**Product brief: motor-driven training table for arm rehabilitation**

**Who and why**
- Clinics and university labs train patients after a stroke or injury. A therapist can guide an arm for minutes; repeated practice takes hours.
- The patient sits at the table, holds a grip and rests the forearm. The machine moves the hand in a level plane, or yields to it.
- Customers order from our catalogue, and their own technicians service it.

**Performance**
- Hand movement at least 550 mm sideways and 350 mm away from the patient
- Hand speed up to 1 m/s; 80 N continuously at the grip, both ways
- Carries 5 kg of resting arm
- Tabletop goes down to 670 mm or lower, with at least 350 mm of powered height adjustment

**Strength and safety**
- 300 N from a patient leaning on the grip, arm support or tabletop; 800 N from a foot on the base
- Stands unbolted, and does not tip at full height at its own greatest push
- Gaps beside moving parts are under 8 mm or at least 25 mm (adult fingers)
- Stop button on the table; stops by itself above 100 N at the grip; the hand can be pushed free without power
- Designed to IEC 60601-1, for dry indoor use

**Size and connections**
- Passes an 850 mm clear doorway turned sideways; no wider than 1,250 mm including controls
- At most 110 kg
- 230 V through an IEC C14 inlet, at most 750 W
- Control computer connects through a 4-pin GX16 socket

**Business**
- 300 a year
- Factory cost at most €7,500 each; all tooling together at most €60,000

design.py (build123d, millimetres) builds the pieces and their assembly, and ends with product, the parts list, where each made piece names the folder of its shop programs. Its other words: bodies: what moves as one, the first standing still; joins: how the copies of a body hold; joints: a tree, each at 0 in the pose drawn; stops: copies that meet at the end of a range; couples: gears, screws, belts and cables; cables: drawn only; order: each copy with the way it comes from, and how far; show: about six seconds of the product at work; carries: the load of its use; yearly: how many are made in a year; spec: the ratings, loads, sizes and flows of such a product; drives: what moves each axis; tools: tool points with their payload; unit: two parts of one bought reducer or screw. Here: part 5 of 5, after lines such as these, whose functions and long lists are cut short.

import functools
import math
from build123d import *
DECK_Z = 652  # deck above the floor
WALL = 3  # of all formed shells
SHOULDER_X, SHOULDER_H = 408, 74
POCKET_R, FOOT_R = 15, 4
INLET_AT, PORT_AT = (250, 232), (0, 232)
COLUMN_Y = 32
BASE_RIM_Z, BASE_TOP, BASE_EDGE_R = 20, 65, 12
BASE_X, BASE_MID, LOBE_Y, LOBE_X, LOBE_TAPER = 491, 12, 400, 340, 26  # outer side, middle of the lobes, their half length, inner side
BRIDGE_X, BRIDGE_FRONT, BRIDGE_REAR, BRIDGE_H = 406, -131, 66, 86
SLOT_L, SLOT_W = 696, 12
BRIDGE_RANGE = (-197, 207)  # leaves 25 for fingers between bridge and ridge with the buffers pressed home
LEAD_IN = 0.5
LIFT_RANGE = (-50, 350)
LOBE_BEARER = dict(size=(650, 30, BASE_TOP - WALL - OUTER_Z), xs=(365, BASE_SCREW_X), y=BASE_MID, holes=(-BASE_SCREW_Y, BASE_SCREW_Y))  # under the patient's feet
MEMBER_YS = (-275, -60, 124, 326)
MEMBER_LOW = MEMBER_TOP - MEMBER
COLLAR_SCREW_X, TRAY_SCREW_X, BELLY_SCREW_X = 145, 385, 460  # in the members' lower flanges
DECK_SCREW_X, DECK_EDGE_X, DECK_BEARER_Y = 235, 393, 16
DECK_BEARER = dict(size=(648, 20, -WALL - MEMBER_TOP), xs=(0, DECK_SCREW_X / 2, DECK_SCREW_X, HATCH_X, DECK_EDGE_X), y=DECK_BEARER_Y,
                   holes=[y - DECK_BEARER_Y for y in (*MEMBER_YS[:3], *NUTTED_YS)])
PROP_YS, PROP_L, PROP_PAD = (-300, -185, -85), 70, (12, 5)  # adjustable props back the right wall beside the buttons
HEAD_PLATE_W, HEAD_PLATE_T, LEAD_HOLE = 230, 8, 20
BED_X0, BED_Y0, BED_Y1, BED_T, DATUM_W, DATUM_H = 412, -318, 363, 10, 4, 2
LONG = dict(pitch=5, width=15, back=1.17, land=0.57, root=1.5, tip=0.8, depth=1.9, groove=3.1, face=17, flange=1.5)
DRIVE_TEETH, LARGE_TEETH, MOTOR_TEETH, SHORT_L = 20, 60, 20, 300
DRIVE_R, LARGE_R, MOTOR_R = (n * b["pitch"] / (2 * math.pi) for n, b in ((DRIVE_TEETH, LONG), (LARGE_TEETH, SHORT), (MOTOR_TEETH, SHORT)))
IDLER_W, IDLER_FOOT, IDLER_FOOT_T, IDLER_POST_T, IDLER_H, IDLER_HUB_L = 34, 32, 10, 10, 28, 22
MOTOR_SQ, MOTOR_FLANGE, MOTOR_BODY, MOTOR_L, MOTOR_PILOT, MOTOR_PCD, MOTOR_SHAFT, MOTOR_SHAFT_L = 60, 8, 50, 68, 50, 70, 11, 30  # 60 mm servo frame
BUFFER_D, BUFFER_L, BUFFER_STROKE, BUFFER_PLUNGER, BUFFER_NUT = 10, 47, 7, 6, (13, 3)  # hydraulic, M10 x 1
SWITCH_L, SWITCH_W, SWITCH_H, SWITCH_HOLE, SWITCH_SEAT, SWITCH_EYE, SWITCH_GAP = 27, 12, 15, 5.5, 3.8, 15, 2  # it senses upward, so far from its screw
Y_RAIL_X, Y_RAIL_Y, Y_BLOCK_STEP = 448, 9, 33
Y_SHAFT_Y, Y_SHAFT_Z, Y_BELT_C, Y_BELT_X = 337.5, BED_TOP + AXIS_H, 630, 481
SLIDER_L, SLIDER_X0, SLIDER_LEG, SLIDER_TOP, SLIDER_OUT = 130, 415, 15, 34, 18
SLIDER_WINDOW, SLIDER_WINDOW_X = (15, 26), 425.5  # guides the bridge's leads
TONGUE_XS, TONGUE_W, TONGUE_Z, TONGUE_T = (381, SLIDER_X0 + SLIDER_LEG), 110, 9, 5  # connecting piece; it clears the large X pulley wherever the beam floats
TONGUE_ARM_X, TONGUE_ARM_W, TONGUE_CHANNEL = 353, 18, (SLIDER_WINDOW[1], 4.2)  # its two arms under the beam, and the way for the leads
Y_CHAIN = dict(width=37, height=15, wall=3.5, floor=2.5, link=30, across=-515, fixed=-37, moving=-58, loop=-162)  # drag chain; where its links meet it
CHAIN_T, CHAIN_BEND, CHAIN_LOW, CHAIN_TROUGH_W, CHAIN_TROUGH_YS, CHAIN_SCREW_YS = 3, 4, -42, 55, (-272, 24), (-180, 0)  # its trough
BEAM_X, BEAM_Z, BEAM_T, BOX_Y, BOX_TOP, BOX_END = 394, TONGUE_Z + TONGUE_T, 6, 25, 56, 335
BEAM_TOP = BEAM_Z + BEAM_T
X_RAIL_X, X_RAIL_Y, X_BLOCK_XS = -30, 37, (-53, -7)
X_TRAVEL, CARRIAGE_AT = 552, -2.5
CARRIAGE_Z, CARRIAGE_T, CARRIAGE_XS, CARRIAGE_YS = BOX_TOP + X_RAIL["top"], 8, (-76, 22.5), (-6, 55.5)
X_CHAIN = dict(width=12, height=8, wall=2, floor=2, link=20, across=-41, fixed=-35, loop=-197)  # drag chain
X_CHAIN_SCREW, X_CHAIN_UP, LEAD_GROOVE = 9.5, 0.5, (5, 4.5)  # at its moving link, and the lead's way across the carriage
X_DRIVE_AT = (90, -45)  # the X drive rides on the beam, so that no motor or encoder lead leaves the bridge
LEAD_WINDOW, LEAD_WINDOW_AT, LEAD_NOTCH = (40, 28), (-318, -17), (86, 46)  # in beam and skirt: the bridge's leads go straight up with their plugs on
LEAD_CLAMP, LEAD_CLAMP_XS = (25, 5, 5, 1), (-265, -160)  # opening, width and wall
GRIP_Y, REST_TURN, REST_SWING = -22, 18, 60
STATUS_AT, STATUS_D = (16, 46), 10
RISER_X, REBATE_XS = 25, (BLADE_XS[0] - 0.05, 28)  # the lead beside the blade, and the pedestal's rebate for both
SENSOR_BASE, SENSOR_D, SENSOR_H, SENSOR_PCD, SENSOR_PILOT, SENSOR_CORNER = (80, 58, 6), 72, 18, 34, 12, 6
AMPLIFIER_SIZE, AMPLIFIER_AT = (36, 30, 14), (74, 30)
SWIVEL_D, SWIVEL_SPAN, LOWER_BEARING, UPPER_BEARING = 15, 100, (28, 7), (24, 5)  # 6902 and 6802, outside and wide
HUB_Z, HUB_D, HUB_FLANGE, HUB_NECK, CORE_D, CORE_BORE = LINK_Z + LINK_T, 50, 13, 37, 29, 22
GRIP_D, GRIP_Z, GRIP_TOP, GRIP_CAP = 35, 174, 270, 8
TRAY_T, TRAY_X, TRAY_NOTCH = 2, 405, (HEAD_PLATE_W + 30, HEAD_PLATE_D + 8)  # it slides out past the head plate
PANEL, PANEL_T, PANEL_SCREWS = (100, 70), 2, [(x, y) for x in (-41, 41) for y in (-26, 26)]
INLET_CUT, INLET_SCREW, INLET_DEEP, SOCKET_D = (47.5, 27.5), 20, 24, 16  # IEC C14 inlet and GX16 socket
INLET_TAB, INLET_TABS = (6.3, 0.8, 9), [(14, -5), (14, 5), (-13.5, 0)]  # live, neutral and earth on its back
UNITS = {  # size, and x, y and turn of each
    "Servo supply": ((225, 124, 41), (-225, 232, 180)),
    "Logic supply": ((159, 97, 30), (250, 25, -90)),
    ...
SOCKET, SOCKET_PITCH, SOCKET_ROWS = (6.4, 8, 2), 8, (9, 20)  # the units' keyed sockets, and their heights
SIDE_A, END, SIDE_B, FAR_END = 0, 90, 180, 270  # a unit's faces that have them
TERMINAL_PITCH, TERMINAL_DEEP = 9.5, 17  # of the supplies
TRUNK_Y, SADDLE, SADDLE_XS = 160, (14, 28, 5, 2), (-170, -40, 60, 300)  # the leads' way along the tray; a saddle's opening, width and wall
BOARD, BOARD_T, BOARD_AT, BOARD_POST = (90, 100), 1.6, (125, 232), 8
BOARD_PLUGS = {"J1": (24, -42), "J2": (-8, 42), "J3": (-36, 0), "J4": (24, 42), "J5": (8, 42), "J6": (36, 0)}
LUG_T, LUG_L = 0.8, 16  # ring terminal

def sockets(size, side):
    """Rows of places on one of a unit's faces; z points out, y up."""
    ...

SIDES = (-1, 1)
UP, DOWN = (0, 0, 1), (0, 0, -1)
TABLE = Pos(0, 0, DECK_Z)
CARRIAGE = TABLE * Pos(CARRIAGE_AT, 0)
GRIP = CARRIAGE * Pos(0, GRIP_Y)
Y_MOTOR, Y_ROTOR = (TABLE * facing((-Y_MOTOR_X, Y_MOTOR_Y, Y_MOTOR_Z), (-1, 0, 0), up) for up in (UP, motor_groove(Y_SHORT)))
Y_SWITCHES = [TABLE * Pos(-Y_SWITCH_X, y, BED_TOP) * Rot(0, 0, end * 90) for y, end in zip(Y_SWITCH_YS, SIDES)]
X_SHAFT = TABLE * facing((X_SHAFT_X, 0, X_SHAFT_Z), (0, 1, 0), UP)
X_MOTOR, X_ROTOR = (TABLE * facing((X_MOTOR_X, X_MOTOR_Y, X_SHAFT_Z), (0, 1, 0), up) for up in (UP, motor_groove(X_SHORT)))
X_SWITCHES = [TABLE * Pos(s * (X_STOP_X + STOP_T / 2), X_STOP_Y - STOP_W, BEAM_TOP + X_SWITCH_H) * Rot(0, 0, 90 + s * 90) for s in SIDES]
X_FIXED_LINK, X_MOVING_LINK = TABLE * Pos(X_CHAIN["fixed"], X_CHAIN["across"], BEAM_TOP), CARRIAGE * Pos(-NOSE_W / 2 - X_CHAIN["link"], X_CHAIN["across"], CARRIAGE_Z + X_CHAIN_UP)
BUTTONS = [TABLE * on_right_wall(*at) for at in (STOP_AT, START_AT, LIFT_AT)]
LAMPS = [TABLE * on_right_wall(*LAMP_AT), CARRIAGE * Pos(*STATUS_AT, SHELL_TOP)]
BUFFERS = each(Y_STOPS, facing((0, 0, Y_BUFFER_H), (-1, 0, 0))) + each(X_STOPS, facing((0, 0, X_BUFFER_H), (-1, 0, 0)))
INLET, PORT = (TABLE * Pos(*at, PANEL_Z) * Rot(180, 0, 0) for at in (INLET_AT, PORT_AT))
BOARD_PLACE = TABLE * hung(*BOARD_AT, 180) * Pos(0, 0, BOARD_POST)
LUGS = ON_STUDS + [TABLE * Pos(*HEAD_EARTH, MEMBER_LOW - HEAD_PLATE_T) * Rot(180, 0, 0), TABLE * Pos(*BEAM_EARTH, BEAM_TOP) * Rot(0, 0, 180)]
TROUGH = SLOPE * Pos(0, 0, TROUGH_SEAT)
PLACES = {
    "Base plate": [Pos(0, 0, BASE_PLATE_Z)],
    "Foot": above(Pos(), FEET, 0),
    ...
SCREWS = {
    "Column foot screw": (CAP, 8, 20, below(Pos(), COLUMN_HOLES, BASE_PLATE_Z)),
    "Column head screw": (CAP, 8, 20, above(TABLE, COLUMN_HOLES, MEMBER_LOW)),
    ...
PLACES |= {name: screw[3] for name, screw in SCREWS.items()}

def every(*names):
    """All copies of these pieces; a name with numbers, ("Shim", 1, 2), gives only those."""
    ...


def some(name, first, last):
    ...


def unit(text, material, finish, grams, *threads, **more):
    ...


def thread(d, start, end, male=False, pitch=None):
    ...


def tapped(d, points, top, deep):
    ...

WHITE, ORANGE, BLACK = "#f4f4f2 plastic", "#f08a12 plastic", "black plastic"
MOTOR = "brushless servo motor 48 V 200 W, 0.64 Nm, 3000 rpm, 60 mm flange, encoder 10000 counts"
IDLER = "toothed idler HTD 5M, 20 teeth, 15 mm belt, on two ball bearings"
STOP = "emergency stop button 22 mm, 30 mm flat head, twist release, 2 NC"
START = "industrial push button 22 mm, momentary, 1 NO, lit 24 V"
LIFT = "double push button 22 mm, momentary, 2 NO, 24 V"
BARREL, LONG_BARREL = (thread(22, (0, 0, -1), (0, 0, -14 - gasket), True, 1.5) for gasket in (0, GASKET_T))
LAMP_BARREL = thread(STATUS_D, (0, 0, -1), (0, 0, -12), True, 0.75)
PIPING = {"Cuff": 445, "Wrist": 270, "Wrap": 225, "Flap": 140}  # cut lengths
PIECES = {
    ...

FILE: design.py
    "Idler hub": unit(IDLER, "steel", "steel", 21, *tapped(6, [(0, 0)], 0, -IDLER_HUB_L)),
    "Idler wheel": unit(IDLER, "aluminium", "aluminium", 34),
    "Motor stator": unit(MOTOR, "aluminium", "black paint", 720),
    "Motor rotor": unit(MOTOR, "steel", "steel", 180),
    "Buffer": unit("hydraulic shock absorber M10 x 1, stroke 7, 6 J a stroke", "steel", "blackened steel", 20, thread(BUFFER_D, (0, 0, -LEAD_IN), (0, 0, LEAD_IN - BUFFER_L), True, 1)),
    "Buffer nut": unit("lock nut M10 x 1, 13 across flats, 3 high", "steel", "zinc steel", 1.6, thread(BUFFER_D, (0, 0, 0), (0, 0, BUFFER_NUT[1]), False, 1)),
    "Limit switch": unit("inductive limit switch 24 V, three-wire PNP, NC, range 4 mm on all metals", "PBT", BLACK, 12),
    "Force sensor": unit("two-axis strain-gauge force sensor, 500 N, moment-compensated, with overload stops, bears 2000 N axially and 150 N m of tilt", "aluminium", "aluminium", 230, *tapped(4, [tuple(p.position)[:2] for p in PolarLocations(SENSOR_PCD / 2, 4, 45)], SENSOR_H, 8)),
    "Gauge amplifier": unit("two-channel strain-gauge amplifier 24 V with CAN and an analogue limit output", "ABS", BLACK, 25),
    "Servo supply": unit("enclosed medical power supply 48 V 600 W, 12.5 A, 225 x 124 x 41, with mounting ears", "aluminium", "aluminium", 980),
    "Logic supply": unit("enclosed medical power supply 24 V 150 W, 6.5 A, 159 x 97 x 30, with mounting ears", "aluminium", "aluminium", 480),
    "Servo drive": unit("servo drive 48 V, 5 A, 7.5 A peak, CAN looped through pin for pin, limit and quick-stop inputs, safe torque off, dynamic braking that lets go at standstill", "aluminium", "black paint", 310),
    "Lift controller": unit("column controller 24 V 6 A, hold-to-run key inputs, soft start, stops and backs off on collision", "ABS", "grey plastic", 120),
    "Safety relay": unit("safety relay 24 V, two channels, manual reset, 2 NO at once and 2 NO delayed 0.1 s, 6 A", "PA6", "yellow plastic", 190),
    "Mains filter": unit("medical mains filter 250 V 6 A", "steel", "zinc steel", 110),
    "Resistor fuse": unit("enclosed fuse holder with a slow fuse 5 x 20, 1.6 A 125 V DC", "PA6", BLACK, 15),
    "Braking resistor": unit("aluminium-clad braking resistor 10 ohm 50 W", "aluminium", "aluminium", 60),
    "Wire saddle": unit("self-adhesive wire saddle 14 x 28", "PA6", "white plastic", 1.5),
    "Lead clamp": unit("self-adhesive flat cable clamp 25 x 5", "PA6", "white plastic", 1),
    "Earth terminal": unit("ring terminal M4, 1.5 mm2", "copper", "tin", 1),
    "Mains inlet": unit("medical mains inlet C14 with two-pole rocker switch and two fuses 6.3 A, 250 V", "PA6", BLACK, 28),
    "Port socket": unit("circular panel socket GX16, 4 pins", "zinc", "chrome", 9, thread(SOCKET_D, (0, 0, -1), (0, 0, -10), True, 1)),
    "Port nut": unit("panel nut M16 x 1", "brass", "chrome", 2, thread(SOCKET_D, (0, 0, 0), (0, 0, 3), False, 1)),
    "Stop collar": unit(STOP, "PA6", "yellow plastic", 12, BARREL),
    "Stop head": unit(STOP, "PA6", "#d8323c plastic", 12),
    "Stop contacts": unit(STOP, "PA6", "grey plastic", 26),
    "Start gasket": unit(START, "rubber", "black rubber", 1),
    "Start bezel": unit(START, "zinc", "chrome", 25, LONG_BARREL),
    "Start key": unit(START, "PC", "#19b56b plastic", 2),
    "Start contacts": unit(START, "PA6", "grey plastic", 26),
    "Lift gasket": unit(LIFT, "rubber", "black rubber", 2),
    "Lift bezel": unit(LIFT, "zinc", "chrome", 40, LONG_BARREL),
    "Lift key": unit(LIFT, "PC", BLACK, 2),
    "Lift contacts": unit(LIFT, "PA6", "grey plastic", 26),
    "Button nut": unit("ring nut M22 x 1.5", "PA6", BLACK, 2, thread(22, (0, 0, 0), (0, 0, 5), False, 1.5)),
    "Power lamp": unit("pilot lamp 10 mm, blue LED 24 V", "PC", "#3c8cff plastic", 4, LAMP_BARREL),
    "Status lamp": unit("pilot lamp 10 mm, red LED 24 V", "PC", "#d8323c plastic", 4, LAMP_BARREL),
    "Lamp nut": unit("panel nut M10 x 0.75", "brass", "chrome", 1, thread(STATUS_D, (0, 0, 0), (0, 0, 3), False, 0.75)),
    "Screw cap": unit("self-adhesive screw cap 16 mm", "PVC", WHITE, 0.3),

    **{name: {"bought": f"{head} M{m}x{length}"} for name, (head, m, length, _) in SCREWS.items()},
}
for name, finish in {"Deck screw": "white paint", "Hatch screw": "white paint", "Base cover screw": "white paint", "Cover rear screw": "white paint", "Rim screw": "#f08a12 paint", "Housing end screw": "stainless steel"}.items():
    PIECES[name]["finish"] = finish

BODIES = {
    "base": every("Base plate", "Foot", "Foot nut", "Column outer", "Column foot screw", "Lobe bearer", "Waist bearer", "Base bearer screw", "Base standoff", "Base cover", "Base cover screw"),
    "stage": every("Column middle"),
    "y shaft": every("Cross shaft", some("Shaft bearing inner", 1, 4), ("Shim", 1, 2), ("Drive pulley", 1, 2), some("Drive set screw", 1, 4), ("Large pulley", 1), ("Large set screw", 1, 2)),
    "y rotor": every(("Motor rotor", 1), ("Motor pulley", 1), ("Motor set screw", 1, 2)),
    "left idler": ["Idler wheel-1"],
    "right idler": ["Idler wheel-2"],
    "bridge": every("Y block", "Y slider", "Slider screw", ("Belt jaw", 1, 2), "Y jaw screw", "Chain arm", "Chain arm screw", ("Y chain link", 2), ("Y link screw", 3, 4), "Connecting piece", "Connecting screw", "Slider dowel",
                    "Bridge beam", "Beam dowel", "Beam screw", "Floating beam screw", "Skirt spacer", "Bridge skirt", "Skirt screw", "X rail", "X rail screw", ("Bearing housing", 5, 6), ("Shaft bearing outer", 5, 6),
                    some("Housing screw", 9, 12), ("Reduction belt", 2), "X belt", ("Idler bracket", 3), ("Guide dowel", 5, 6), ("Idler hub", 3), ("Idler screw", 3), "X tensioning screw",
                    "X motor bracket", "Motor bracket screw", ("Motor stator", 2), some("Motor screw", 5, 8), "Left X stop", "Right X stop", "X stop screw", ("Buffer", 5, 6), ("Buffer nut", 5, 6), ("Limit switch", 3, 4),
                    ("Switch screw", 3, 4), "X chain fixed link", "Fixed link screw", ("Servo drive", 2), "X drive screw", "Lead clamp", ("Earth terminal", 7), ("Earth screw", 2),
                    "Front cover bearer", "Rear cover bearer", "Cover bearer screw", "Bridge cover", "Cover front screw", "Cover rear screw", "Screw cap"),
    "x shaft": every("X shaft", ("Shaft bearing inner", 5, 6), ("Shim", 3, 4), ("Drive pulley", 3), ("Drive set screw", 5, 6), ("Large pulley", 2), ("Large set screw", 3, 4)),
    "x rotor": every(("Motor rotor", 2), ("Motor pulley", 2), ("Motor set screw", 3, 4)),
    "x idler": ["Idler wheel-3"],
    "carriage": every("X block", "Carriage", "Carriage screw", "Belt hanger", "Hanger screw", ("Belt jaw", 3), "X jaw screw", "X chain moving link", "Moving link screw", "Sensor plate",
                      "Blade screw", "Force sensor", "Sensor screw", "Gauge amplifier", "Amplifier screw", "Swivel post", "Post screw", "Stop pin", "Carriage housing", "Housing end screw", "Status lamp",
                      ("Lamp nut", 2), "Swivel bearing inner", "Top bearing inner", "Inner spacer", "Swivel washer", "Swivel screw"),
    "rest": every("Swivel bearing outer", "Top bearing outer", "Grip core", "Grip sleeve", "Grip cap", "Cap ring", "Rest link", "Link screw", "Forearm trough", "Trough insert", "Trough screw", "Trough pad",
                  "Cuff pad", "Cuff strap", "Cuff tape", "Wrist strap", "Wrist tape", "Hand wrap", "Wrap loop", "Wrap flap", "Wrap tape", *[f"{name} piping" for name in PIPING]),
}
BODIES["table"] = [copy for copy in every(*PLACES) if not any(copy in body for body in BODIES.values())]


def spot(place, x=0, y=0, z=0):
    return [round(v, 3) for v in (place * Pos(x, y, z)).position]


def out_of(place, way=UP):
    return [round(v, 5) for v in (place * Pos(*way)).position - place.position]


def joint(name, kind, on, moves, place, axis, **more):
    return {"name": name, "type": kind, "on": on, "moves": moves, "at": spot(place), "axis": list(axis), **more}


def wheel(name, on, place, axis):
    return joint(name, "hinge", on, name, place, axis)


def belt_couple(follows, drive, follower, driver, belt, **more):
    return {"follows": follows, "drive": drive, "between": [follower, driver], "belt": belt, **more}


def put(way, travel, *names):
    return {"put": every(*names), "from": list(way), "travel": travel}


def first(*names):
    return {"put": every(*names)}


def drive_in(*names):
    """Each copy goes in along its own axis; those that share a direction share a step."""
    ways = {}
    for copy in every(*names):
        name, k = copy.rsplit("-", 1)
        ways.setdefault(tuple(out_of(PLACES[name][int(k) - 1])), []).append(copy)
    return [{"put": copies, "from": list(way), "travel": max(SCREWS.get(copy.rsplit("-", 1)[0], (0, 0, 24))[2] for copy in copies) + 2} for way, copies in ways.items()]


def group(name, *steps):
    return {"group": name, "steps": list(steps)}


def fit(name, way, travel):
    return {"put": ["@" + name], "from": list(way), "travel": travel}


def wound(*names):
    return {"put": every(*names), "in_place": "wound"}


def housed_bearing(k):
    return group(f"bearing {k}", first(("Bearing housing", k)), put(out_of(PLACES["Bearing housing"][k - 1]), 12, ("Shaft bearing outer", k), ("Shaft bearing inner", k)))


def idler(k):
    way = out_of(PLACES["Idler hub"][k - 1])
    return [group(f"idler {k}", first(("Idler bracket", k)), put(way, 30, ("Idler hub", k), ("Idler wheel", k)), *drive_in(("Idler screw", k))), put(UP, 15, ("Guide dowel", 2 * k - 1, 2 * k)), fit(f"idler {k}", UP, 60)]


def motor(k, plate):
    way = out_of(PLACES["Motor stator"][k - 1])
    return group(f"motor {k}", first(("Motor stator", k), ("Motor rotor", k)), put(way, 40, plate), *drive_in(some("Motor screw", 4 * k - 3, 4 * k)), put(way, 30, ("Motor pulley", k)), *drive_in(("Motor set screw", 2 * k - 1, 2 * k)))


def slider(k):
    """The connecting piece is dowelled and screwed to its slider on the bench, the left one with the bridge's leads laid in its channel."""
    tongue = group(f"tongue {k}", first(("Connecting piece", k)), put(UP, 15, ("Beam dowel", k), ("Slider dowel", 2 * k - 1, 2 * k)))
    return [group(f"slider {k}", first(("Y slider", k)), tongue, fit(f"tongue {k}", DOWN, 20), *drive_in(some("Connecting screw", 4 * k - 3, 4 * k))), fit(f"slider {k}", UP, 50)]


def hatch(k, side):
    """Slides in under the connecting piece with its inner edge raised, and is laid down."""
    return {"put": [f"Deck hatch-{k}"], "turn": {"at": spot(TABLE, side * (SHOULDER_X - FOOT_R), 0, -WALL), "axis": [0, side, 0], "angle": 7}, "path": [[-side * 62, 0, 0.4], [0, 0, 30]]}


def buffers(*numbers):
    """Each is screwed in from behind its stop, and locked."""
    return [put(out_of(BUFFERS[k - 1], DOWN), travel, (name, k)) for k in numbers for name, travel in (("Buffer", 25), ("Buffer nut", 40))]


def button(k, head, contacts):
    way = out_of(BUTTONS[k - 1], DOWN)
    return [put(out_of(BUTTONS[k - 1]), 20, *head), put(way, 15, ("Button nut", k)), put(way, 10, contacts)]


LEFT, RIGHT, FRONT, REAR = (-1, 0, 0), (1, 0, 0), (0, -1, 0), (0, 1, 0)
# The Y blocks need no grease. For service the collar's halves come off and the belly slides down the raised column: all units, plugs, the Y drive and the Y tensioning screws then lie open from below.
# Housing and four blade screws free the handle with its sensor untouched, and the bridge cover lifts off.
# With the beam off its dowels and both deck hatches out, the top shell lifts off over the connecting pieces: belts, jaws, buffers and switches then lie open, and the bridge runs on the bare frame.
ORDER = [
    first("Base plate"),
    group("column", first("Column outer", "Column middle", "Column inner")), fit("column", UP, 30), *drive_in("Column foot screw"),
    *[step for k in range(1, 5) for step in (group(f"foot {k}", first(("Foot", k)), put(UP, 35, ("Foot nut", k))), fit(f"foot {k}", DOWN, 30))],
    put(UP, 40, "Lobe bearer", "Waist bearer"), put(UP, 45, "Base bearer screw", "Base standoff"), put(UP, 600, "Base cover"), *drive_in("Base cover screw"), put(UP, 20, "Head plate"), *drive_in("Column head screw"),
    group(
        "table",
        first("Left rail bed"), put(DOWN, 50, "Cross member"), put(UP, 30, "Right rail bed"), *drive_in("Bed screw"), put(UP, 20, "Bearing pad"), *drive_in("Pad screw"),
        put(UP, 20, "Deck bearer"), put(UP, 30, "Deck bearer screw", "Deck standoff"), *drive_in("Deck nut"),
        put(UP, 30, "Y rail"), *drive_in("Y rail screw"), put(FRONT, 400, ("Y block", 2, 4)), put(FRONT, 330, ("Y block", 1, 3)),
        put(UP, 30, "Y stop"), *drive_in("Y stop screw"), put(UP, 20, ("Limit switch", 1, 2)), *drive_in(("Switch screw", 1, 2)), *buffers(1, 2, 3, 4),
        motor(1, "Y motor plate"), fit("motor 1", LEFT, 90), *drive_in("Motor plate screw"),
        *[housed_bearing(k) for k in range(1, 5)],
        group(
            "cross shaft",
            first("Cross shaft"), fit("bearing 2", LEFT, 360), fit("bearing 3", RIGHT, 330), fit("bearing 1", LEFT, 80), fit("bearing 4", RIGHT, 60),
            put(LEFT, 60, ("Shim", 1)), put(RIGHT, 40, ("Shim", 2)), put(LEFT, 60, ("Drive pulley", 1)), put(RIGHT, 40, ("Drive pulley", 2)), put(LEFT, 30, ("Large pulley", 1)),
            *drive_in(some("Drive set screw", 1, 4), ("Large set screw", 1, 2)),
        ),
        fit("cross shaft", UP, 80), *drive_in(some("Housing screw", 1, 8)), *idler(1), *idler(2), wound("Y belt"), wound(("Reduction belt", 1)), put(UP, 20, "Nut bar"), put(DOWN, 70, "Tensioning screw"),
        {"put": ["Belt jaw-1"], "path": [[0, 0, -3], [-40, 0, 0]]}, {"put": ["Belt jaw-2"], "path": [[0, 0, -3], [40, 0, 0]]},
        *slider(1), *slider(2), *drive_in("Slider screw", "Y jaw screw"),
        put(LEFT, 20, "Chain trough"), *drive_in("Chain trough screw"), put(UP, 100, ("Y chain link", 1)), *drive_in(("Y link screw", 1, 2)),
        put(UP, 20, "Chain arm"), *drive_in("Chain arm screw"), put(UP, 20, ("Y chain link", 2)), *drive_in(("Y link screw", 3, 4)),
        *[step for k in range(1, len(PROP_YS) + 1) for step in (group(f"prop {k}", first(("Wall prop", k)), put(LEFT, 20, ("Prop nut", k))), fit(f"prop {k}", RIGHT, 20))],
        put(UP, 30, "Shoulder bearer"), *drive_in("Shoulder bearer screw"),
        group(
            "top",
            first("Top shell"), *[put(out_of(PLACES["Rim tab"][k], DOWN), 10, ("Rim tab", k + 1)) for k in range(4)], *button(1, ("Stop collar", "Stop head"), "Stop contacts"),
            *button(2, ("Start gasket", "Start bezel", "Start key"), "Start contacts"), *button(3, ("Lift gasket", "Lift bezel", "Lift key"), "Lift contacts"),
            *drive_in("Power lamp"), put(out_of(LAMPS[0], DOWN), 20, ("Lamp nut", 1)),
        ),
        fit("top", UP, 120), *drive_in("Deck screw"),
        *[hatch(k, s) for k, s in enumerate(SIDES, 1)], *drive_in("Hatch screw"),
        group(
            "beam",
            first("Bridge beam"), put(DOWN, 20, "Skirt spacer"), put(DOWN, 30, "Bridge skirt"), *drive_in("Skirt screw"), put(UP, 20, "X rail"), *drive_in("X rail screw"),
            put(RIGHT, 430, ("X block", 1)), put(RIGHT, 380, ("X block", 2)), put(UP, 70, "Left X stop", "Right X stop"), *drive_in("X stop screw"), *buffers(5, 6),
        ),
        fit("beam", UP, 100), *drive_in("Beam screw"), *drive_in("Floating beam screw"),  # these last, once the bridge has been run from end to end
        housed_bearing(5), housed_bearing(6),
        group(
            "x shaft",
            first("X shaft"), put(REAR, 50, ("Drive pulley", 3)), put(FRONT, 40, ("Large pulley", 2)), put(REAR, 20, ("Shim", 3)), put(FRONT, 20, ("Shim", 4)), fit("bearing 5", FRONT, 20), fit("bearing 6", REAR, 20),
            *drive_in(("Drive set screw", 5, 6), ("Large set screw", 3, 4)),
        ),
        fit("x shaft", UP, 80), *drive_in(some("Housing screw", 9, 12)), motor(2, "X motor bracket"), fit("motor 2", UP, 80), wound(("Reduction belt", 2)), *drive_in("Motor bracket screw"),
        *idler(3), wound("X belt"), *drive_in("X tensioning screw"),
        put(UP, 70, ("Servo drive", 2), "Lead clamp", "X chain fixed link", ("Earth terminal", 7)), *drive_in(("Limit switch", 3, 4)),
        *drive_in(("Switch screw", 3, 4), "X drive screw", "Fixed link screw", ("Earth screw", 2)),
        {"put": ["Belt jaw-3"], "path": [[0, 0, -3], [0, -30, 0], [0, 0, 40]]}, {"put": ["Belt hanger-1"], "path": [[0, 0, 0.3], [0, -6, 0], [0, 0, 30]]}, *drive_in("X jaw screw"), put(UP, 30, "Carriage"), *drive_in("Carriage screw", "Hanger screw"),
        put(LEFT, 20, "X chain moving link"), *drive_in("Moving link screw"),
        put(UP, 90, "Front cover bearer", "Rear cover bearer"), *drive_in("Cover bearer screw"), put(UP, 110, "Bridge cover"), *drive_in("Cover front screw", "Cover rear screw"), *drive_in("Screw cap"),
        group(
            "inlet",
            first("Inlet panel"), *drive_in("Inlet nut"), put(DOWN, 15, ("Earth stud", 5)), put(UP, 15, ("Earth terminal", 5)), *drive_in(("Earth nut", 5)), put(DOWN, 30, "Mains inlet"), *drive_in("Inlet screw"),
        ),
        group("port", first("Port panel"), put(DOWN, 20, "Port socket"), put(UP, 15, "Port nut")),
        group(
            "tray",  # wired and tested on the bench; the leads of buttons, motors, switches and bridge are plugged in once it hangs
            first("Tray"), *drive_in("Tray nut", "Board nut"), put(UP, 15, some("Earth stud", 1, 4)), put(DOWN, 15, some("Earth terminal", 1, 4)), *drive_in(some("Earth nut", 1, 4)),
            put(DOWN, 50, *[(name, 1) for name in UNITS], "Wire saddle"), *drive_in("Unit screw", "Board standoff", "Panel standoff", some("Collar standoff", 1, 4)), put(DOWN, 30, "Control board"), *drive_in("Board screw"),
            fit("inlet", DOWN, 50), fit("port", DOWN, 40), *drive_in("Panel screw"),
        ),
        fit("tray", DOWN, 70), *drive_in("Tray screw", some("Collar standoff", 5, 8), "Belly standoff"), put(DOWN, 170, "Belly"), *drive_in("Belly screw", "Rim screw"),
    ),
    fit("table", UP, 120), put(DOWN, 70, "Head plate screw", ("Earth terminal", 6)), put(DOWN, 70, ("Earth screw", 1)), put(REAR, 100, ("Collar", 1)), put(FRONT, 100, ("Collar", 2)), *drive_in("Collar screw"),
    group(
        "sensor",
        first("Sensor plate"), put(UP, 20, "Force sensor", "Gauge amplifier"), *drive_in("Sensor screw", "Amplifier screw"), put(UP, 20, "Swivel post"), *drive_in("Post screw", "Stop pin"),
    ),
    fit("sensor", UP, 30), put(REAR, 80, "Blade screw"),
    group("housing", first("Carriage housing"), *drive_in("Status lamp"), put(DOWN, 50, ("Lamp nut", 2))), fit("housing", UP, 170), *drive_in("Housing end screw"),
    group("trough", first("Forearm trough"), *drive_in("Trough insert"), put(out_of(TROUGH), 70, "Trough pad")),
    group(
        "rest",
        first("Grip core"), put(DOWN, 12, "Swivel bearing outer", "Swivel bearing inner"), put(UP, 130, "Inner spacer"), put(UP, 40, "Top bearing outer", "Top bearing inner"),
        put(DOWN, 20, "Rest link"), *drive_in("Link screw"), put(UP, 100, "Grip sleeve"), fit("trough", out_of(TROUGH), 40), *drive_in("Trough screw"),
    ),
    fit("rest", UP, 120), put(UP, 40, "Swivel washer"), put(UP, 50, "Swivel screw"),
    group("cap", first("Grip cap"), put(DOWN, 10, "Cap ring")), fit("cap", UP, 20),
    put(out_of(TROUGH), 30, "Cuff pad"), wound("Cuff strap"), wound("Cuff tape", "Cuff piping", "Wrap loop"), wound("Hand wrap"), wound("Wrist strap"), wound("Wrist tape", "Wrap tape"), wound("Wrap flap"),
    wound("Wrist piping"), wound("Wrap piping", "Flap piping"),
]


def lead(d, finish, *runs):
    """Each run is a body and the corners of the lead's way on it, from the deck; between two runs it lies in a rolling loop."""
    through = []
    for body, *corners in runs:
        corners = [Vector(corner) + Vector(0, 0, DECK_Z) for corner in corners]
        ways = [(b - a).normalized() for a, b in zip(corners, corners[1:])]
        points = [(corners[0], ways[0])]
        for corner, before, after in zip(corners[1:], ways, ways[1:]):
            reach = BEND * d * math.tan(math.radians(before.get_angle(after)) / 2)
            points += [(corner - before * reach, before), (corner + after * reach, after)]
        through += [[body, [round(v, 2) for v in point], [round(v, 3) for v in way]] for point, way in points + [(corners[-1], ways[-1])]]
    return {"d": d, "finish": finish, "through": through}


def way(start, end, *steps):
    """The corners between two points. A step gives the coordinates that change; a letter takes the end's."""
    corners = [dict(zip("xyz", start))]
    for step in steps:
        corners.append(corners[-1] | ({axis: dict(zip("xyz", end))[axis] for axis in step} if isinstance(step, str) else step))
    return [tuple(corner.values()) for corner in corners] + [tuple(end)]


def wire(d, finish, start, end, *steps, on="table"):
    return lead(d, finish, (on, *way(start, end, *steps)))


def on_deck(place, *at):
    return tuple((place * Pos(*at)).position - TABLE.position)


def jack(place, size, side, k, row=0):
    """The floor of the k-th socket of a row."""
    return on_deck(place * sockets(size, side)[row][k], 0, 0, -SOCKET[2])


def core(at, side):
    """One of two cores that share a plug, side by side in y."""
    return at[0], at[1] + side * 1.6, at[2]


def terminal(supply, k):
    length, _, height = UNITS[supply][0]
    return on_deck(PLACES[supply][0], (length - TERMINAL_DEEP) / 2, TERMINAL_PITCH * (k - 3), height / 2 + 3.5)


def plug(name):
    return on_deck(BOARD_PLACE, *BOARD_PLUGS[name], BOARD_T)


def lug(k):
    """The end of the k-th ring terminal's barrel."""
    return on_deck(LUGS[k - 1], LUG_L, 0, 2.5)


def from_button(k, lane, z, end, *steps):
    """A pigtail: down from a contact block, in under the right rail bed, and down the belly's ramp to below the tray."""
    x, y, _ = start = on_deck(BUTTONS[k], 0, -18, -38)
    return wire(4, GREY, start, end, dict(z=IN_PAN), dict(x=x - 15, y=y + 32), dict(x=lane, y=max(y + 40, RAMP_YS[0])), dict(y=max(y + 70, RAMP_YS[1]), z=z), *steps)


def from_x_switch(side, x, end):
    """Down beside the stop, and along the foot of the beam's upstand to the X drive."""
    start = on_deck(X_SWITCHES[side > 0], -SWITCH_HOLE, 0, SWITCH_H / 2)
    return wire(2.5, GREY, start, end, dict(x=start[0] + side * 12), dict(z=ON_BEAM), dict(y=FRONT_LANE), dict(x=x), "yz", on="bridge")


def to_x_motor(d, finish, start, plug):
    """An S between the two plugs gives the slack to pull either."""
    end = on_deck(X_MOTOR, *plug)
    return wire(d, finish, start, end, dict(x=start[0] + PLUG_ROOM + 8), dict(x=end[0] - PLUG_ROOM - 8, y=end[1], z=end[2]), on="bridge")


def from_inlet(tab, finish, x, end):
    """Up from its receptacle through the tray's window, over, and down through it again."""
    start = on_deck(INLET, *tab, -INLET_DEEP - INLET_TAB[2])
    return wire(3, finish, start, end, dict(z=start[2] + PLUG_ROOM + 2), dict(x=x, y=end[1]), "z")


def to_bridge(k, d, finish, start, end):
    """Out under the left rail bed, through the Y chain, down the slider's window, through the connecting piece's channel and up the beam's window; the leads keep their order and never cross."""
    x, lane = Y_CHAIN["across"] - LEAD_LANE * (k - 2), LEAD_LANE * (k - 2)
    window_x, window_y = LEAD_WINDOW_AT
    table = way(start, (x, Y_CHAIN["loop"], Y_LOW), dict(x=-TRAY_X - 20), dict(x=-BELLY_SCREW_X - 10, z=Y_LOW), "x")
    bridge = way((x, Y_CHAIN["loop"], Y_HIGH), end, dict(y=lane), dict(x=-SLIDER_WINDOW_X - 4, z=SLIDER_TOP + 8), dict(z=IN_CHANNEL), dict(x=10 - TONGUE_XS[0]), dict(x=window_x - 22, y=window_y + lane),
                 dict(x=window_x - 12), dict(x=window_x + 13, z=ON_BEAM), dict(x=end[0] - PLUG_ROOM - 30), dict(x=end[0] - PLUG_ROOM - 5, y=end[1], z=end[2]))
    return lead(d, finish, ("table", *table), ("bridge", *bridge))


BEND, LEAD_LANE, PLUG_ROOM = 3.1, 4.6, 20  # bend radius in diameters, the leads' spacing on their way to the bridge, and the straight run at a plug
IN_PAN, IN_CHANNEL, ON_BEAM = MEMBER_LOW + 12, BEAM_Z - TONGUE_CHANNEL[1] / 2, BEAM_TOP + LEAD_CLAMP[3] + LEAD_CLAMP[1] / 2  # heights at which leads run
FRONT_LANE, LOOP_Y = -107, -60  # behind the beam's upstand, and where the leads turn in front of the Y drive
RAMP_YS, NEAR_LANE, FAR_LANE = (-165, -105), TRUNK_Y - SADDLE[0] / 4, TRUNK_Y + SADDLE[0] / 4
MAINS, POWER, GREY, EARTH = "black rubber", "#e07818 rubber", "grey rubber", "#9bc41c plastic"
Y_DRIVE, X_DRIVE, LIFT_BOX, RELAY, FILTER, FUSE, RESISTOR = (functools.partial(jack, place, UNITS[name][0]) for name in list(UNITS)[2:] for place in PLACES[name])
AMPLIFIER = functools.partial(jack, PLACES["Gauge amplifier"][0], AMPLIFIER_SIZE, SIDE_B)
POWER_PLUG, ENCODER_PLUG = (MOTOR_SQ / 2 + 10, 0, -40), (MOTOR_SQ / 2 + 10, 0, -18)
Y_LOW, Y_HIGH = (z + CHAIN_T + Y_CHAIN["height"] / 2 for z in (CHAIN_LOW, SLIDER_TOP))  # middle of each chain's two runs
X_LOW, X_HIGH, X_LANE = BEAM_TOP + X_CHAIN["height"] / 2, CARRIAGE_Z + X_CHAIN_UP + X_CHAIN["height"] / 2, X_CHAIN["across"]
SWITCH_LANE = -(BED_X0 + DECK_EDGE_X + DECK_BEARER["size"][1] / 2) / 2  # between rail bed and deck bearer

# Mains, 230 V 4 A: inlet with switch and fuses, filter, both supplies. Live, neutral and earth leave the inlet's back on insulated receptacles.
#   The inlet's earth has a stud of its own on the tray; three more lead to inlet panel, head plate (frame, column, base) and bridge beam, on bare spots.
#   The Y drive switches the braking resistor for both, through a slow fuse of 1.6 A: a stop takes 4.8 A for 0.05 s, and a chopper that fails shut blows it in seconds.
# 24 V 6.5 A, logic supply: control board (J1) and safety relay.
#   Stop button (2 NC) and start button (reset): safety relay, which the board watches (J6). Its instant contacts cut the lift controller's supply and call both drives' quick stop;
#   0.1 s later its delayed contacts open their safe-torque-off inputs. An axis that still runs then is braked on its shorted windings; at standstill the drive opens them, and without power they are open, so that the grip can be pushed away by hand.
#   A contact on the board (J6) lies in the stop button's loop. It opens, without the processor, when the amplifier's limit output drops (over 100 N at the grip, or a broken lead) or the watchdog runs out.
#   Column motor, brake, Hall sensors, collision sensor and end switches: lift controller, one lead. The lift keys go straight to it and run it only while held; the board (J5) can only forbid.
#   Power lamp: J4. Force sensor and status lamp: gauge amplifier, whose lead runs in the X chain to the X drive.
# CAN, with 24 V for logic and sensors and the amplifier's limit output in the same lead: board (J2), Y drive, X drive, amplifier, 120 ohm at both ends; a second, isolated link goes to the computer port (J3).
CABLES = [
    *[from_inlet(tab, MAINS, INLET_AT[0] + 40, core(FILTER(SIDE_B, 2), -s)) for tab, s in zip(INLET_TABS, SIDES)],
    wire(6, MAINS, FILTER(SIDE_A, 2), terminal("Servo supply", 0), dict(x=390), dict(y=300), dict(x=-92, z=-84), "y"),
    wire(6, MAINS, FILTER(END, 3, 1), terminal("Logic supply", 0), dict(y=138, z=-90), "x"),
    from_inlet(INLET_TABS[2], EARTH, INLET_AT[0] - 36, lug(1)),
    wire(3, EARTH, lug(5), lug(2), "y", dict(x=245), dict(x=272, z=lug(2)[2])),
    wire(3, EARTH, lug(3), lug(6), dict(x=145), dict(x=120, z=lug(6)[2])),
    wire(5, POWER, terminal("Servo supply", 6), Y_DRIVE(END, 5, 1), dict(x=-97), dict(y=FAR_LANE, z=-86), "x"),
    wire(4, POWER, Y_DRIVE(FAR_END, 8), FUSE(FAR_END, 0), dict(y=LOOP_Y), "x"),
    wire(4, POWER, FUSE(FAR_END, 1), RESISTOR(FAR_END, 1), dict(y=LOOP_Y), "x"),
    wire(4, GREY, terminal("Logic supply", 5), plug("J1"), dict(y=150, z=-82), dict(y=176), dict(x=176, z=-88), "y", "x"),
    wire(4, GREY, terminal("Logic supply", 6), RELAY(END, 0, 1), dict(y=118), "x"),
    wire(4, GREY, RELAY(END, 3), Y_DRIVE(END, 8), dict(y=NEAR_LANE), "x"),
    wire(4, GREY, RELAY(END, 4), LIFT_BOX(END, 0), dict(y=FAR_LANE), "x"),
    wire(3, GREY, plug("J6"), RELAY(END, 1, 1), dict(z=-98), dict(y=147), "x"),
    wire(6, MAINS, (0, COLUMN_Y, MEMBER_LOW - HEAD_PLATE_T), LIFT_BOX(END, 5, 1), dict(z=-40), dict(x=-(HEAD_PLATE_W + TRAY_NOTCH[0]) / 4), dict(z=-100), dict(y=146), dict(x=-260), "xz"),
    wire(3, GREY, plug("J5"), LIFT_BOX(END, 1, 1), dict(z=-80), dict(y=FAR_LANE), "x"),
    wire(4, GREY, plug("J2"), Y_DRIVE(END, 7, 1), dict(z=-86), dict(y=NEAR_LANE), "x"),
    wire(3, GREY, on_deck(PORT, 0, 0, PANEL_T - 12), plug("J3"), dict(z=-66), dict(x=50), dict(x=72, z=-90), "x"),
    wire(6, POWER, on_deck(Y_MOTOR, *POWER_PLUG), Y_DRIVE(END, 1, 1), dict(y=215), dict(x=-428, y=165, z=-80), dict(y=122), "x"),
    wire(5, GREY, on_deck(Y_MOTOR, *ENCODER_PLUG), Y_DRIVE(END, 0, 1), dict(y=215), dict(x=-442, y=165, z=-80), dict(y=110), "x"),
    wire(3, GREY, on_deck(Y_SWITCHES[0], -SWITCH_HOLE, 0, 4), Y_DRIVE(FAR_END, 2), dict(y=-192), dict(x=SWITCH_LANE, y=-168), dict(z=IN_PAN), dict(y=-145), dict(y=RAMP_YS[1], z=-69), dict(y=LOOP_Y - 18), "x"),
    wire(3, GREY, on_deck(Y_SWITCHES[1], -SWITCH_HOLE, 0, 4), Y_DRIVE(END, 3, 1), dict(y=202), dict(x=SWITCH_LANE, y=178), "z", dict(y=133), "x"),
    from_button(0, 405, -69, RELAY(SIDE_B, 8), "y"),
    from_button(1, 425, -69, RELAY(SIDE_B, 6), "y"),
    from_button(2, 440, -75, LIFT_BOX(END, 3, 1), dict(y=FAR_LANE), dict(x=-355), "xz"),
    *[wire(1.5, GREY, on_deck(LAMPS[0], 1.5 * s, 0, -18), Vector(plug("J4")) + (1.25 * s, 0), dict(x=524), dict(z=IN_PAN + 8), dict(x=414 + 1.5 * s, y=RAMP_YS[0] - 12 + 1.5 * s), dict(y=RAMP_YS[1], z=-80),
           dict(y=134 + 1.5 * s, z=-104), "x", "y") for s in SIDES],
    *[to_bridge(k, 3, POWER, core(Y_DRIVE(SIDE_A, 8), s), core(X_DRIVE(END, 2), s)) for k, s in enumerate(SIDES)],
    to_bridge(2, 4, GREY, Y_DRIVE(SIDE_A, 9), X_DRIVE(END, 1)),  # quick stop and safe torque off
    to_bridge(3, 4, GREY, Y_DRIVE(SIDE_A, 10), X_DRIVE(END, 0)),  # CAN
    to_bridge(4, 3, EARTH, lug(4), lug(7)),
    to_x_motor(6, POWER, X_DRIVE(FAR_END, 4, 1), POWER_PLUG),
    to_x_motor(5, GREY, X_DRIVE(FAR_END, 7, 1), ENCODER_PLUG),
    from_x_switch(-1, X_DRIVE_AT[0] - 90, X_DRIVE(END, 7)),
    from_x_switch(1, X_DRIVE_AT[0] + 90, X_DRIVE(FAR_END, 0)),
    lead(4, GREY, ("bridge", *way(X_DRIVE(END, 4), (X_CHAIN["loop"], X_LANE, X_LOW + 1), dict(x=12), dict(x=-8, y=X_LANE, z=X_LOW + 1))),
         ("carriage", *way((X_CHAIN["loop"], X_LANE, X_HIGH + 1), AMPLIFIER(1), dict(x=CARRIAGE_AT + RISER_X), dict(y=0.5, z=CARRIAGE_Z + 2), "z", "y"))),
    wire(3, GREY, on_deck(PLACES["Force sensor"][0], -27, SENSOR_BASE[1] / 2, SENSOR_BASE[2] / 2), AMPLIFIER(2), "y", dict(x=30), dict(x=45, z=AMPLIFIER(2)[2]), on="carriage"),
    *[wire(1.5, GREY, on_deck(LAMPS[1], 0, 1.5 * s, -18), Vector(AMPLIFIER(0)) + (0, 1.5 * s), "z", dict(x=25), dict(x=45, y=AMPLIFIER(0)[1] + 1.5 * s), on="carriage") for s in SIDES],
    *[lead(Y_CHAIN["height"], BLACK, ("table", (x, Y_CHAIN["fixed"], Y_LOW), (x, Y_CHAIN["loop"], Y_LOW)), ("bridge", (x, Y_CHAIN["loop"], Y_HIGH), (x, Y_CHAIN["moving"], Y_HIGH)))
      for s in SIDES for x in [Y_CHAIN["across"] + s * (Y_CHAIN["width"] - Y_CHAIN["height"]) / 2]],
    lead(X_CHAIN["height"], BLACK, ("bridge", (X_CHAIN["fixed"], X_LANE, X_LOW), (X_CHAIN["loop"], X_LANE, X_LOW)),
         ("carriage", (X_CHAIN["loop"], X_LANE, X_HIGH), (X_MOVING_LINK.position.X, X_LANE, X_HIGH))),
]

BELT_TURN = 360 / (DRIVE_TEETH * LONG["pitch"])  # degrees of a drive pulley for each mm
BELT_PULL = 0.64 * 1000 * LARGE_TEETH / MOTOR_TEETH / DRIVE_R * 0.95  # N, at the motor's rated torque
PEAK = 7.5 / 5  # the drives' peak current, in the motors' rated current
X_RANGE = (-X_TRAVEL / 2 - CARRIAGE_AT, X_TRAVEL / 2 - CARRIAGE_AT)
REST_RANGE = (-REST_SWING - REST_TURN, REST_SWING - REST_TURN)

product = {
    "name": "Planar upper-limb rehabilitation table",
    "yearly": 300,
    "pieces": PIECES,
    "bodies": BODIES,
    "joins": [
        *[[f"Shaft bearing outer-{k}", f"Bearing housing-{k}", "press"] for k in range(1, 7)],
        *[[f"Shaft bearing inner-{k}", "Cross shaft-1" if k < 5 else "X shaft-1", "press"] for k in range(1, 7)],  # a push fit on ground h6 shafts, with retaining compound
        *[[copy, "Grip core-1", "press"] for copy in every("Swivel bearing outer", "Cap ring")],
        *[[f"Guide dowel-{2 * k - n}", seat, "press"] for k, seat in enumerate(every("Left rail bed", "Right rail bed", "Bridge beam"), 1) for n in (0, 1)],
        *[[f"Beam dowel-{k}", f"Connecting piece-{k}", "press"] for k in (1, 2)],
        *[[f"Slider dowel-{2 * k - n}", f"Connecting piece-{k}", "press"] for k in (1, 2) for n in (0, 1)],
        *[[copy, "Tray-1", "press"] for copy in every("Tray nut", "Board nut", some("Earth stud", 1, 4))],
        *[[copy, "Inlet panel-1", "press"] for copy in every("Inlet nut", ("Earth stud", 5))],
        *[[copy, "Forearm trough-1", "press"] for copy in every("Trough insert")],
        *[[copy, "Bridge cover-1", "glue"] for copy in every("Screw cap")],
        *[[copy, "Bridge beam-1", "glue"] for copy in every("Lead clamp")],
        *[[copy, "Top shell-1", "glue"] for copy in every("Rim tab")],
        *[[copy, "Tray-1", "glue"] for copy in every("Wire saddle")],
        ["Stop pin-1", "Swivel post-1", "press"], ["Cap ring-1", "Grip cap-1", "press"],
        ["Grip sleeve-1", "Grip core-1", "glue"], ["Trough pad-1", "Forearm trough-1", "glue"],
        *[[copy, "Cuff strap-1", "sew"] for copy in every("Cuff pad", "Cuff tape", "Cuff piping")],
        *[[copy, "Hand wrap-1", "sew"] for copy in every("Wrist strap", "Wrap loop", "Wrap piping")],
        *[[copy, "Wrap flap-1", "sew"] for copy in every("Wrist strap", "Wrap tape", "Flap piping")],
        *[[copy, "Wrist strap-1", "sew"] for copy in every("Wrist tape", "Wrist piping")],
        *[[copy, "Grip sleeve-1", "tie"] for copy in every("Wrap loop")],
        ["Cuff strap-1", "Forearm trough-1", "tie"],
    ],
    "joints": [
        joint("lift", "slide", "base", "table", PLACES["Column inner"][0], UP, range=list(LIFT_RANGE)),
        joint("stage", "slide", "base", "stage", PLACES["Column middle"][0], UP, range=[end / 2 for end in LIFT_RANGE]),
        joint("bridge", "slide", "table", "bridge", TABLE * Pos(0, 0, Y_SHAFT_Z), REAR, range=list(BRIDGE_RANGE)),
        joint("carriage", "slide", "bridge", "carriage", CARRIAGE * Pos(X_RAIL_X, X_RAIL_Y, CARRIAGE_Z - 8), RIGHT, range=list(X_RANGE)),
        joint("rest", "hinge", "carriage", "rest", GRIP * Pos(0, 0, HUB_Z + SWIVEL_SPAN / 2), UP, range=list(REST_RANGE), holds_by="hand"),
        wheel("y shaft", "table", PLACES["Cross shaft"][0], LEFT),
        wheel("y rotor", "table", Y_MOTOR, LEFT),
        wheel("left idler", "table", PLACES["Idler hub"][0], LEFT),
        wheel("right idler", "table", PLACES["Idler hub"][1], LEFT),
        wheel("x shaft", "bridge", X_SHAFT, REAR),
        wheel("x rotor", "bridge", X_MOTOR, REAR),
        wheel("x idler", "bridge", PLACES["Idler hub"][2], REAR),
    ],
    "stops": [
        *[{"joint": "lift", "at": end, "between": ["Column inner-1", "Column middle-1"]} for end in LIFT_RANGE],
        *[{"joint": "bridge", "at": end, "between": ["Y slider-1", f"Buffer-{k}"]} for k, end in enumerate(BRIDGE_RANGE, 1)],
        *[{"joint": "carriage", "at": end, "between": ["Carriage-1", f"Buffer-{k}"]} for k, end in enumerate(X_RANGE, 5)],
        *[{"joint": "rest", "at": end, "between": ["Rest link-1", "Stop pin-1"]} for end in REST_RANGE],
    ],
    "couples": [
        {"follows": "stage", "drive": "lift", "ratio": 0.5, "between": ["Column middle-1", "Column inner-1"], "unit": True},
        belt_couple("y shaft", "bridge", "Drive pulley-1", "Belt jaw-1", "Y belt-1", ratio=BELT_TURN),
        belt_couple("y shaft", "bridge", "Drive pulley-2", "Belt jaw-2", "Y belt-2", ratio=BELT_TURN),
        belt_couple("left idler", "y shaft", "Idler wheel-1", "Drive pulley-1", "Y belt-1"),
        belt_couple("right idler", "y shaft", "Idler wheel-2", "Drive pulley-2", "Y belt-2"),
        belt_couple("y rotor", "y shaft", "Motor pulley-1", "Large pulley-1", "Reduction belt-1"),
        belt_couple("x shaft", "carriage", "Drive pulley-3", "Belt jaw-3", "X belt-1", ratio=BELT_TURN),
        belt_couple("x idler", "x shaft", "Idler wheel-3", "Drive pulley-3", "X belt-1"),
        belt_couple("x rotor", "x shaft", "Motor pulley-2", "Large pulley-2", "Reduction belt-2"),
    ],

    "drives": [
        {"joint": "lift", "by": ["Column outer-1", "Column inner-1"], "rated": 2000, "peak": 2000, "speed": 11.5, "brake": True},
        {"joint": "bridge", "by": ["Motor stator-1", "Motor rotor-1"], "rated": int(BELT_PULL), "peak": int(PEAK * BELT_PULL), "speed": 1000, "brake": False},
        {"joint": "carriage", "by": ["Motor stator-2", "Motor rotor-2"], "rated": int(BELT_PULL), "peak": int(PEAK * BELT_PULL), "speed": 1000, "brake": False},
    ],
    "tools": [{"on": "Grip core-1", "at": spot(GRIP, z=(GRIP_Z + GRIP_TOP) / 2), "payload_kg": 5}],
    "cables": CABLES,
    "order": ORDER,
    "show": [
        {"move": {"lift": 120}, "seconds": 1.2},
        {"move": {"bridge": 200, "carriage": 270, "rest": -40}, "seconds": 1.3},
        {"move": {"bridge": 180, "carriage": -270, "rest": 25}, "seconds": 1.3},
        {"move": {"bridge": -170, "carriage": -150, "rest": 20}, "seconds": 1},
        {"move": {"bridge": -150, "carriage": 220, "rest": -45}, "seconds": 1},
        {"move": {"lift": 0, "bridge": 0, "carriage": 0, "rest": 0}, "seconds": 1.2},
    ],
    "carries": [{"on": ["Forearm trough-1"], "newtons": 300}, {"on": ["Grip cap-1"], "newtons": 300}],  # a patient who leans on the rest or the grip
    "spec": {
        "grams": 89500,  # an estimate
        "volts": 230,
        "watts": 750,
        "loads": [
            *[{"on": "Grip sleeve-1", "newtons": 80, "way": list(way), "at": spot(GRIP, z=(GRIP_Z + GRIP_TOP) / 2)} for way in (RIGHT, REAR)],
            *[{"on": "Top shell-1", "newtons": 300, "way": list(DOWN), "at": spot(TABLE, *at)} for at in ((DECK_SCREW_X / 4, sum(MEMBER_YS[:2]) / 2, 0), (Y_RAIL_X, 0, SHOULDER_H))],  # a hand that leans on deck or shoulder
            {"on": "Bridge cover-1", "newtons": 300, "way": list(DOWN), "at": spot(TABLE, SLOT_L / 4, -30, BRIDGE_H)},  # or on the bridge
            {"on": "Base cover-1", "newtons": 800, "way": list(DOWN), "at": [sum(LOBE_BEARER["xs"]) / 2, BASE_MID, BASE_TOP]},  # a foot
        ],
    },
}
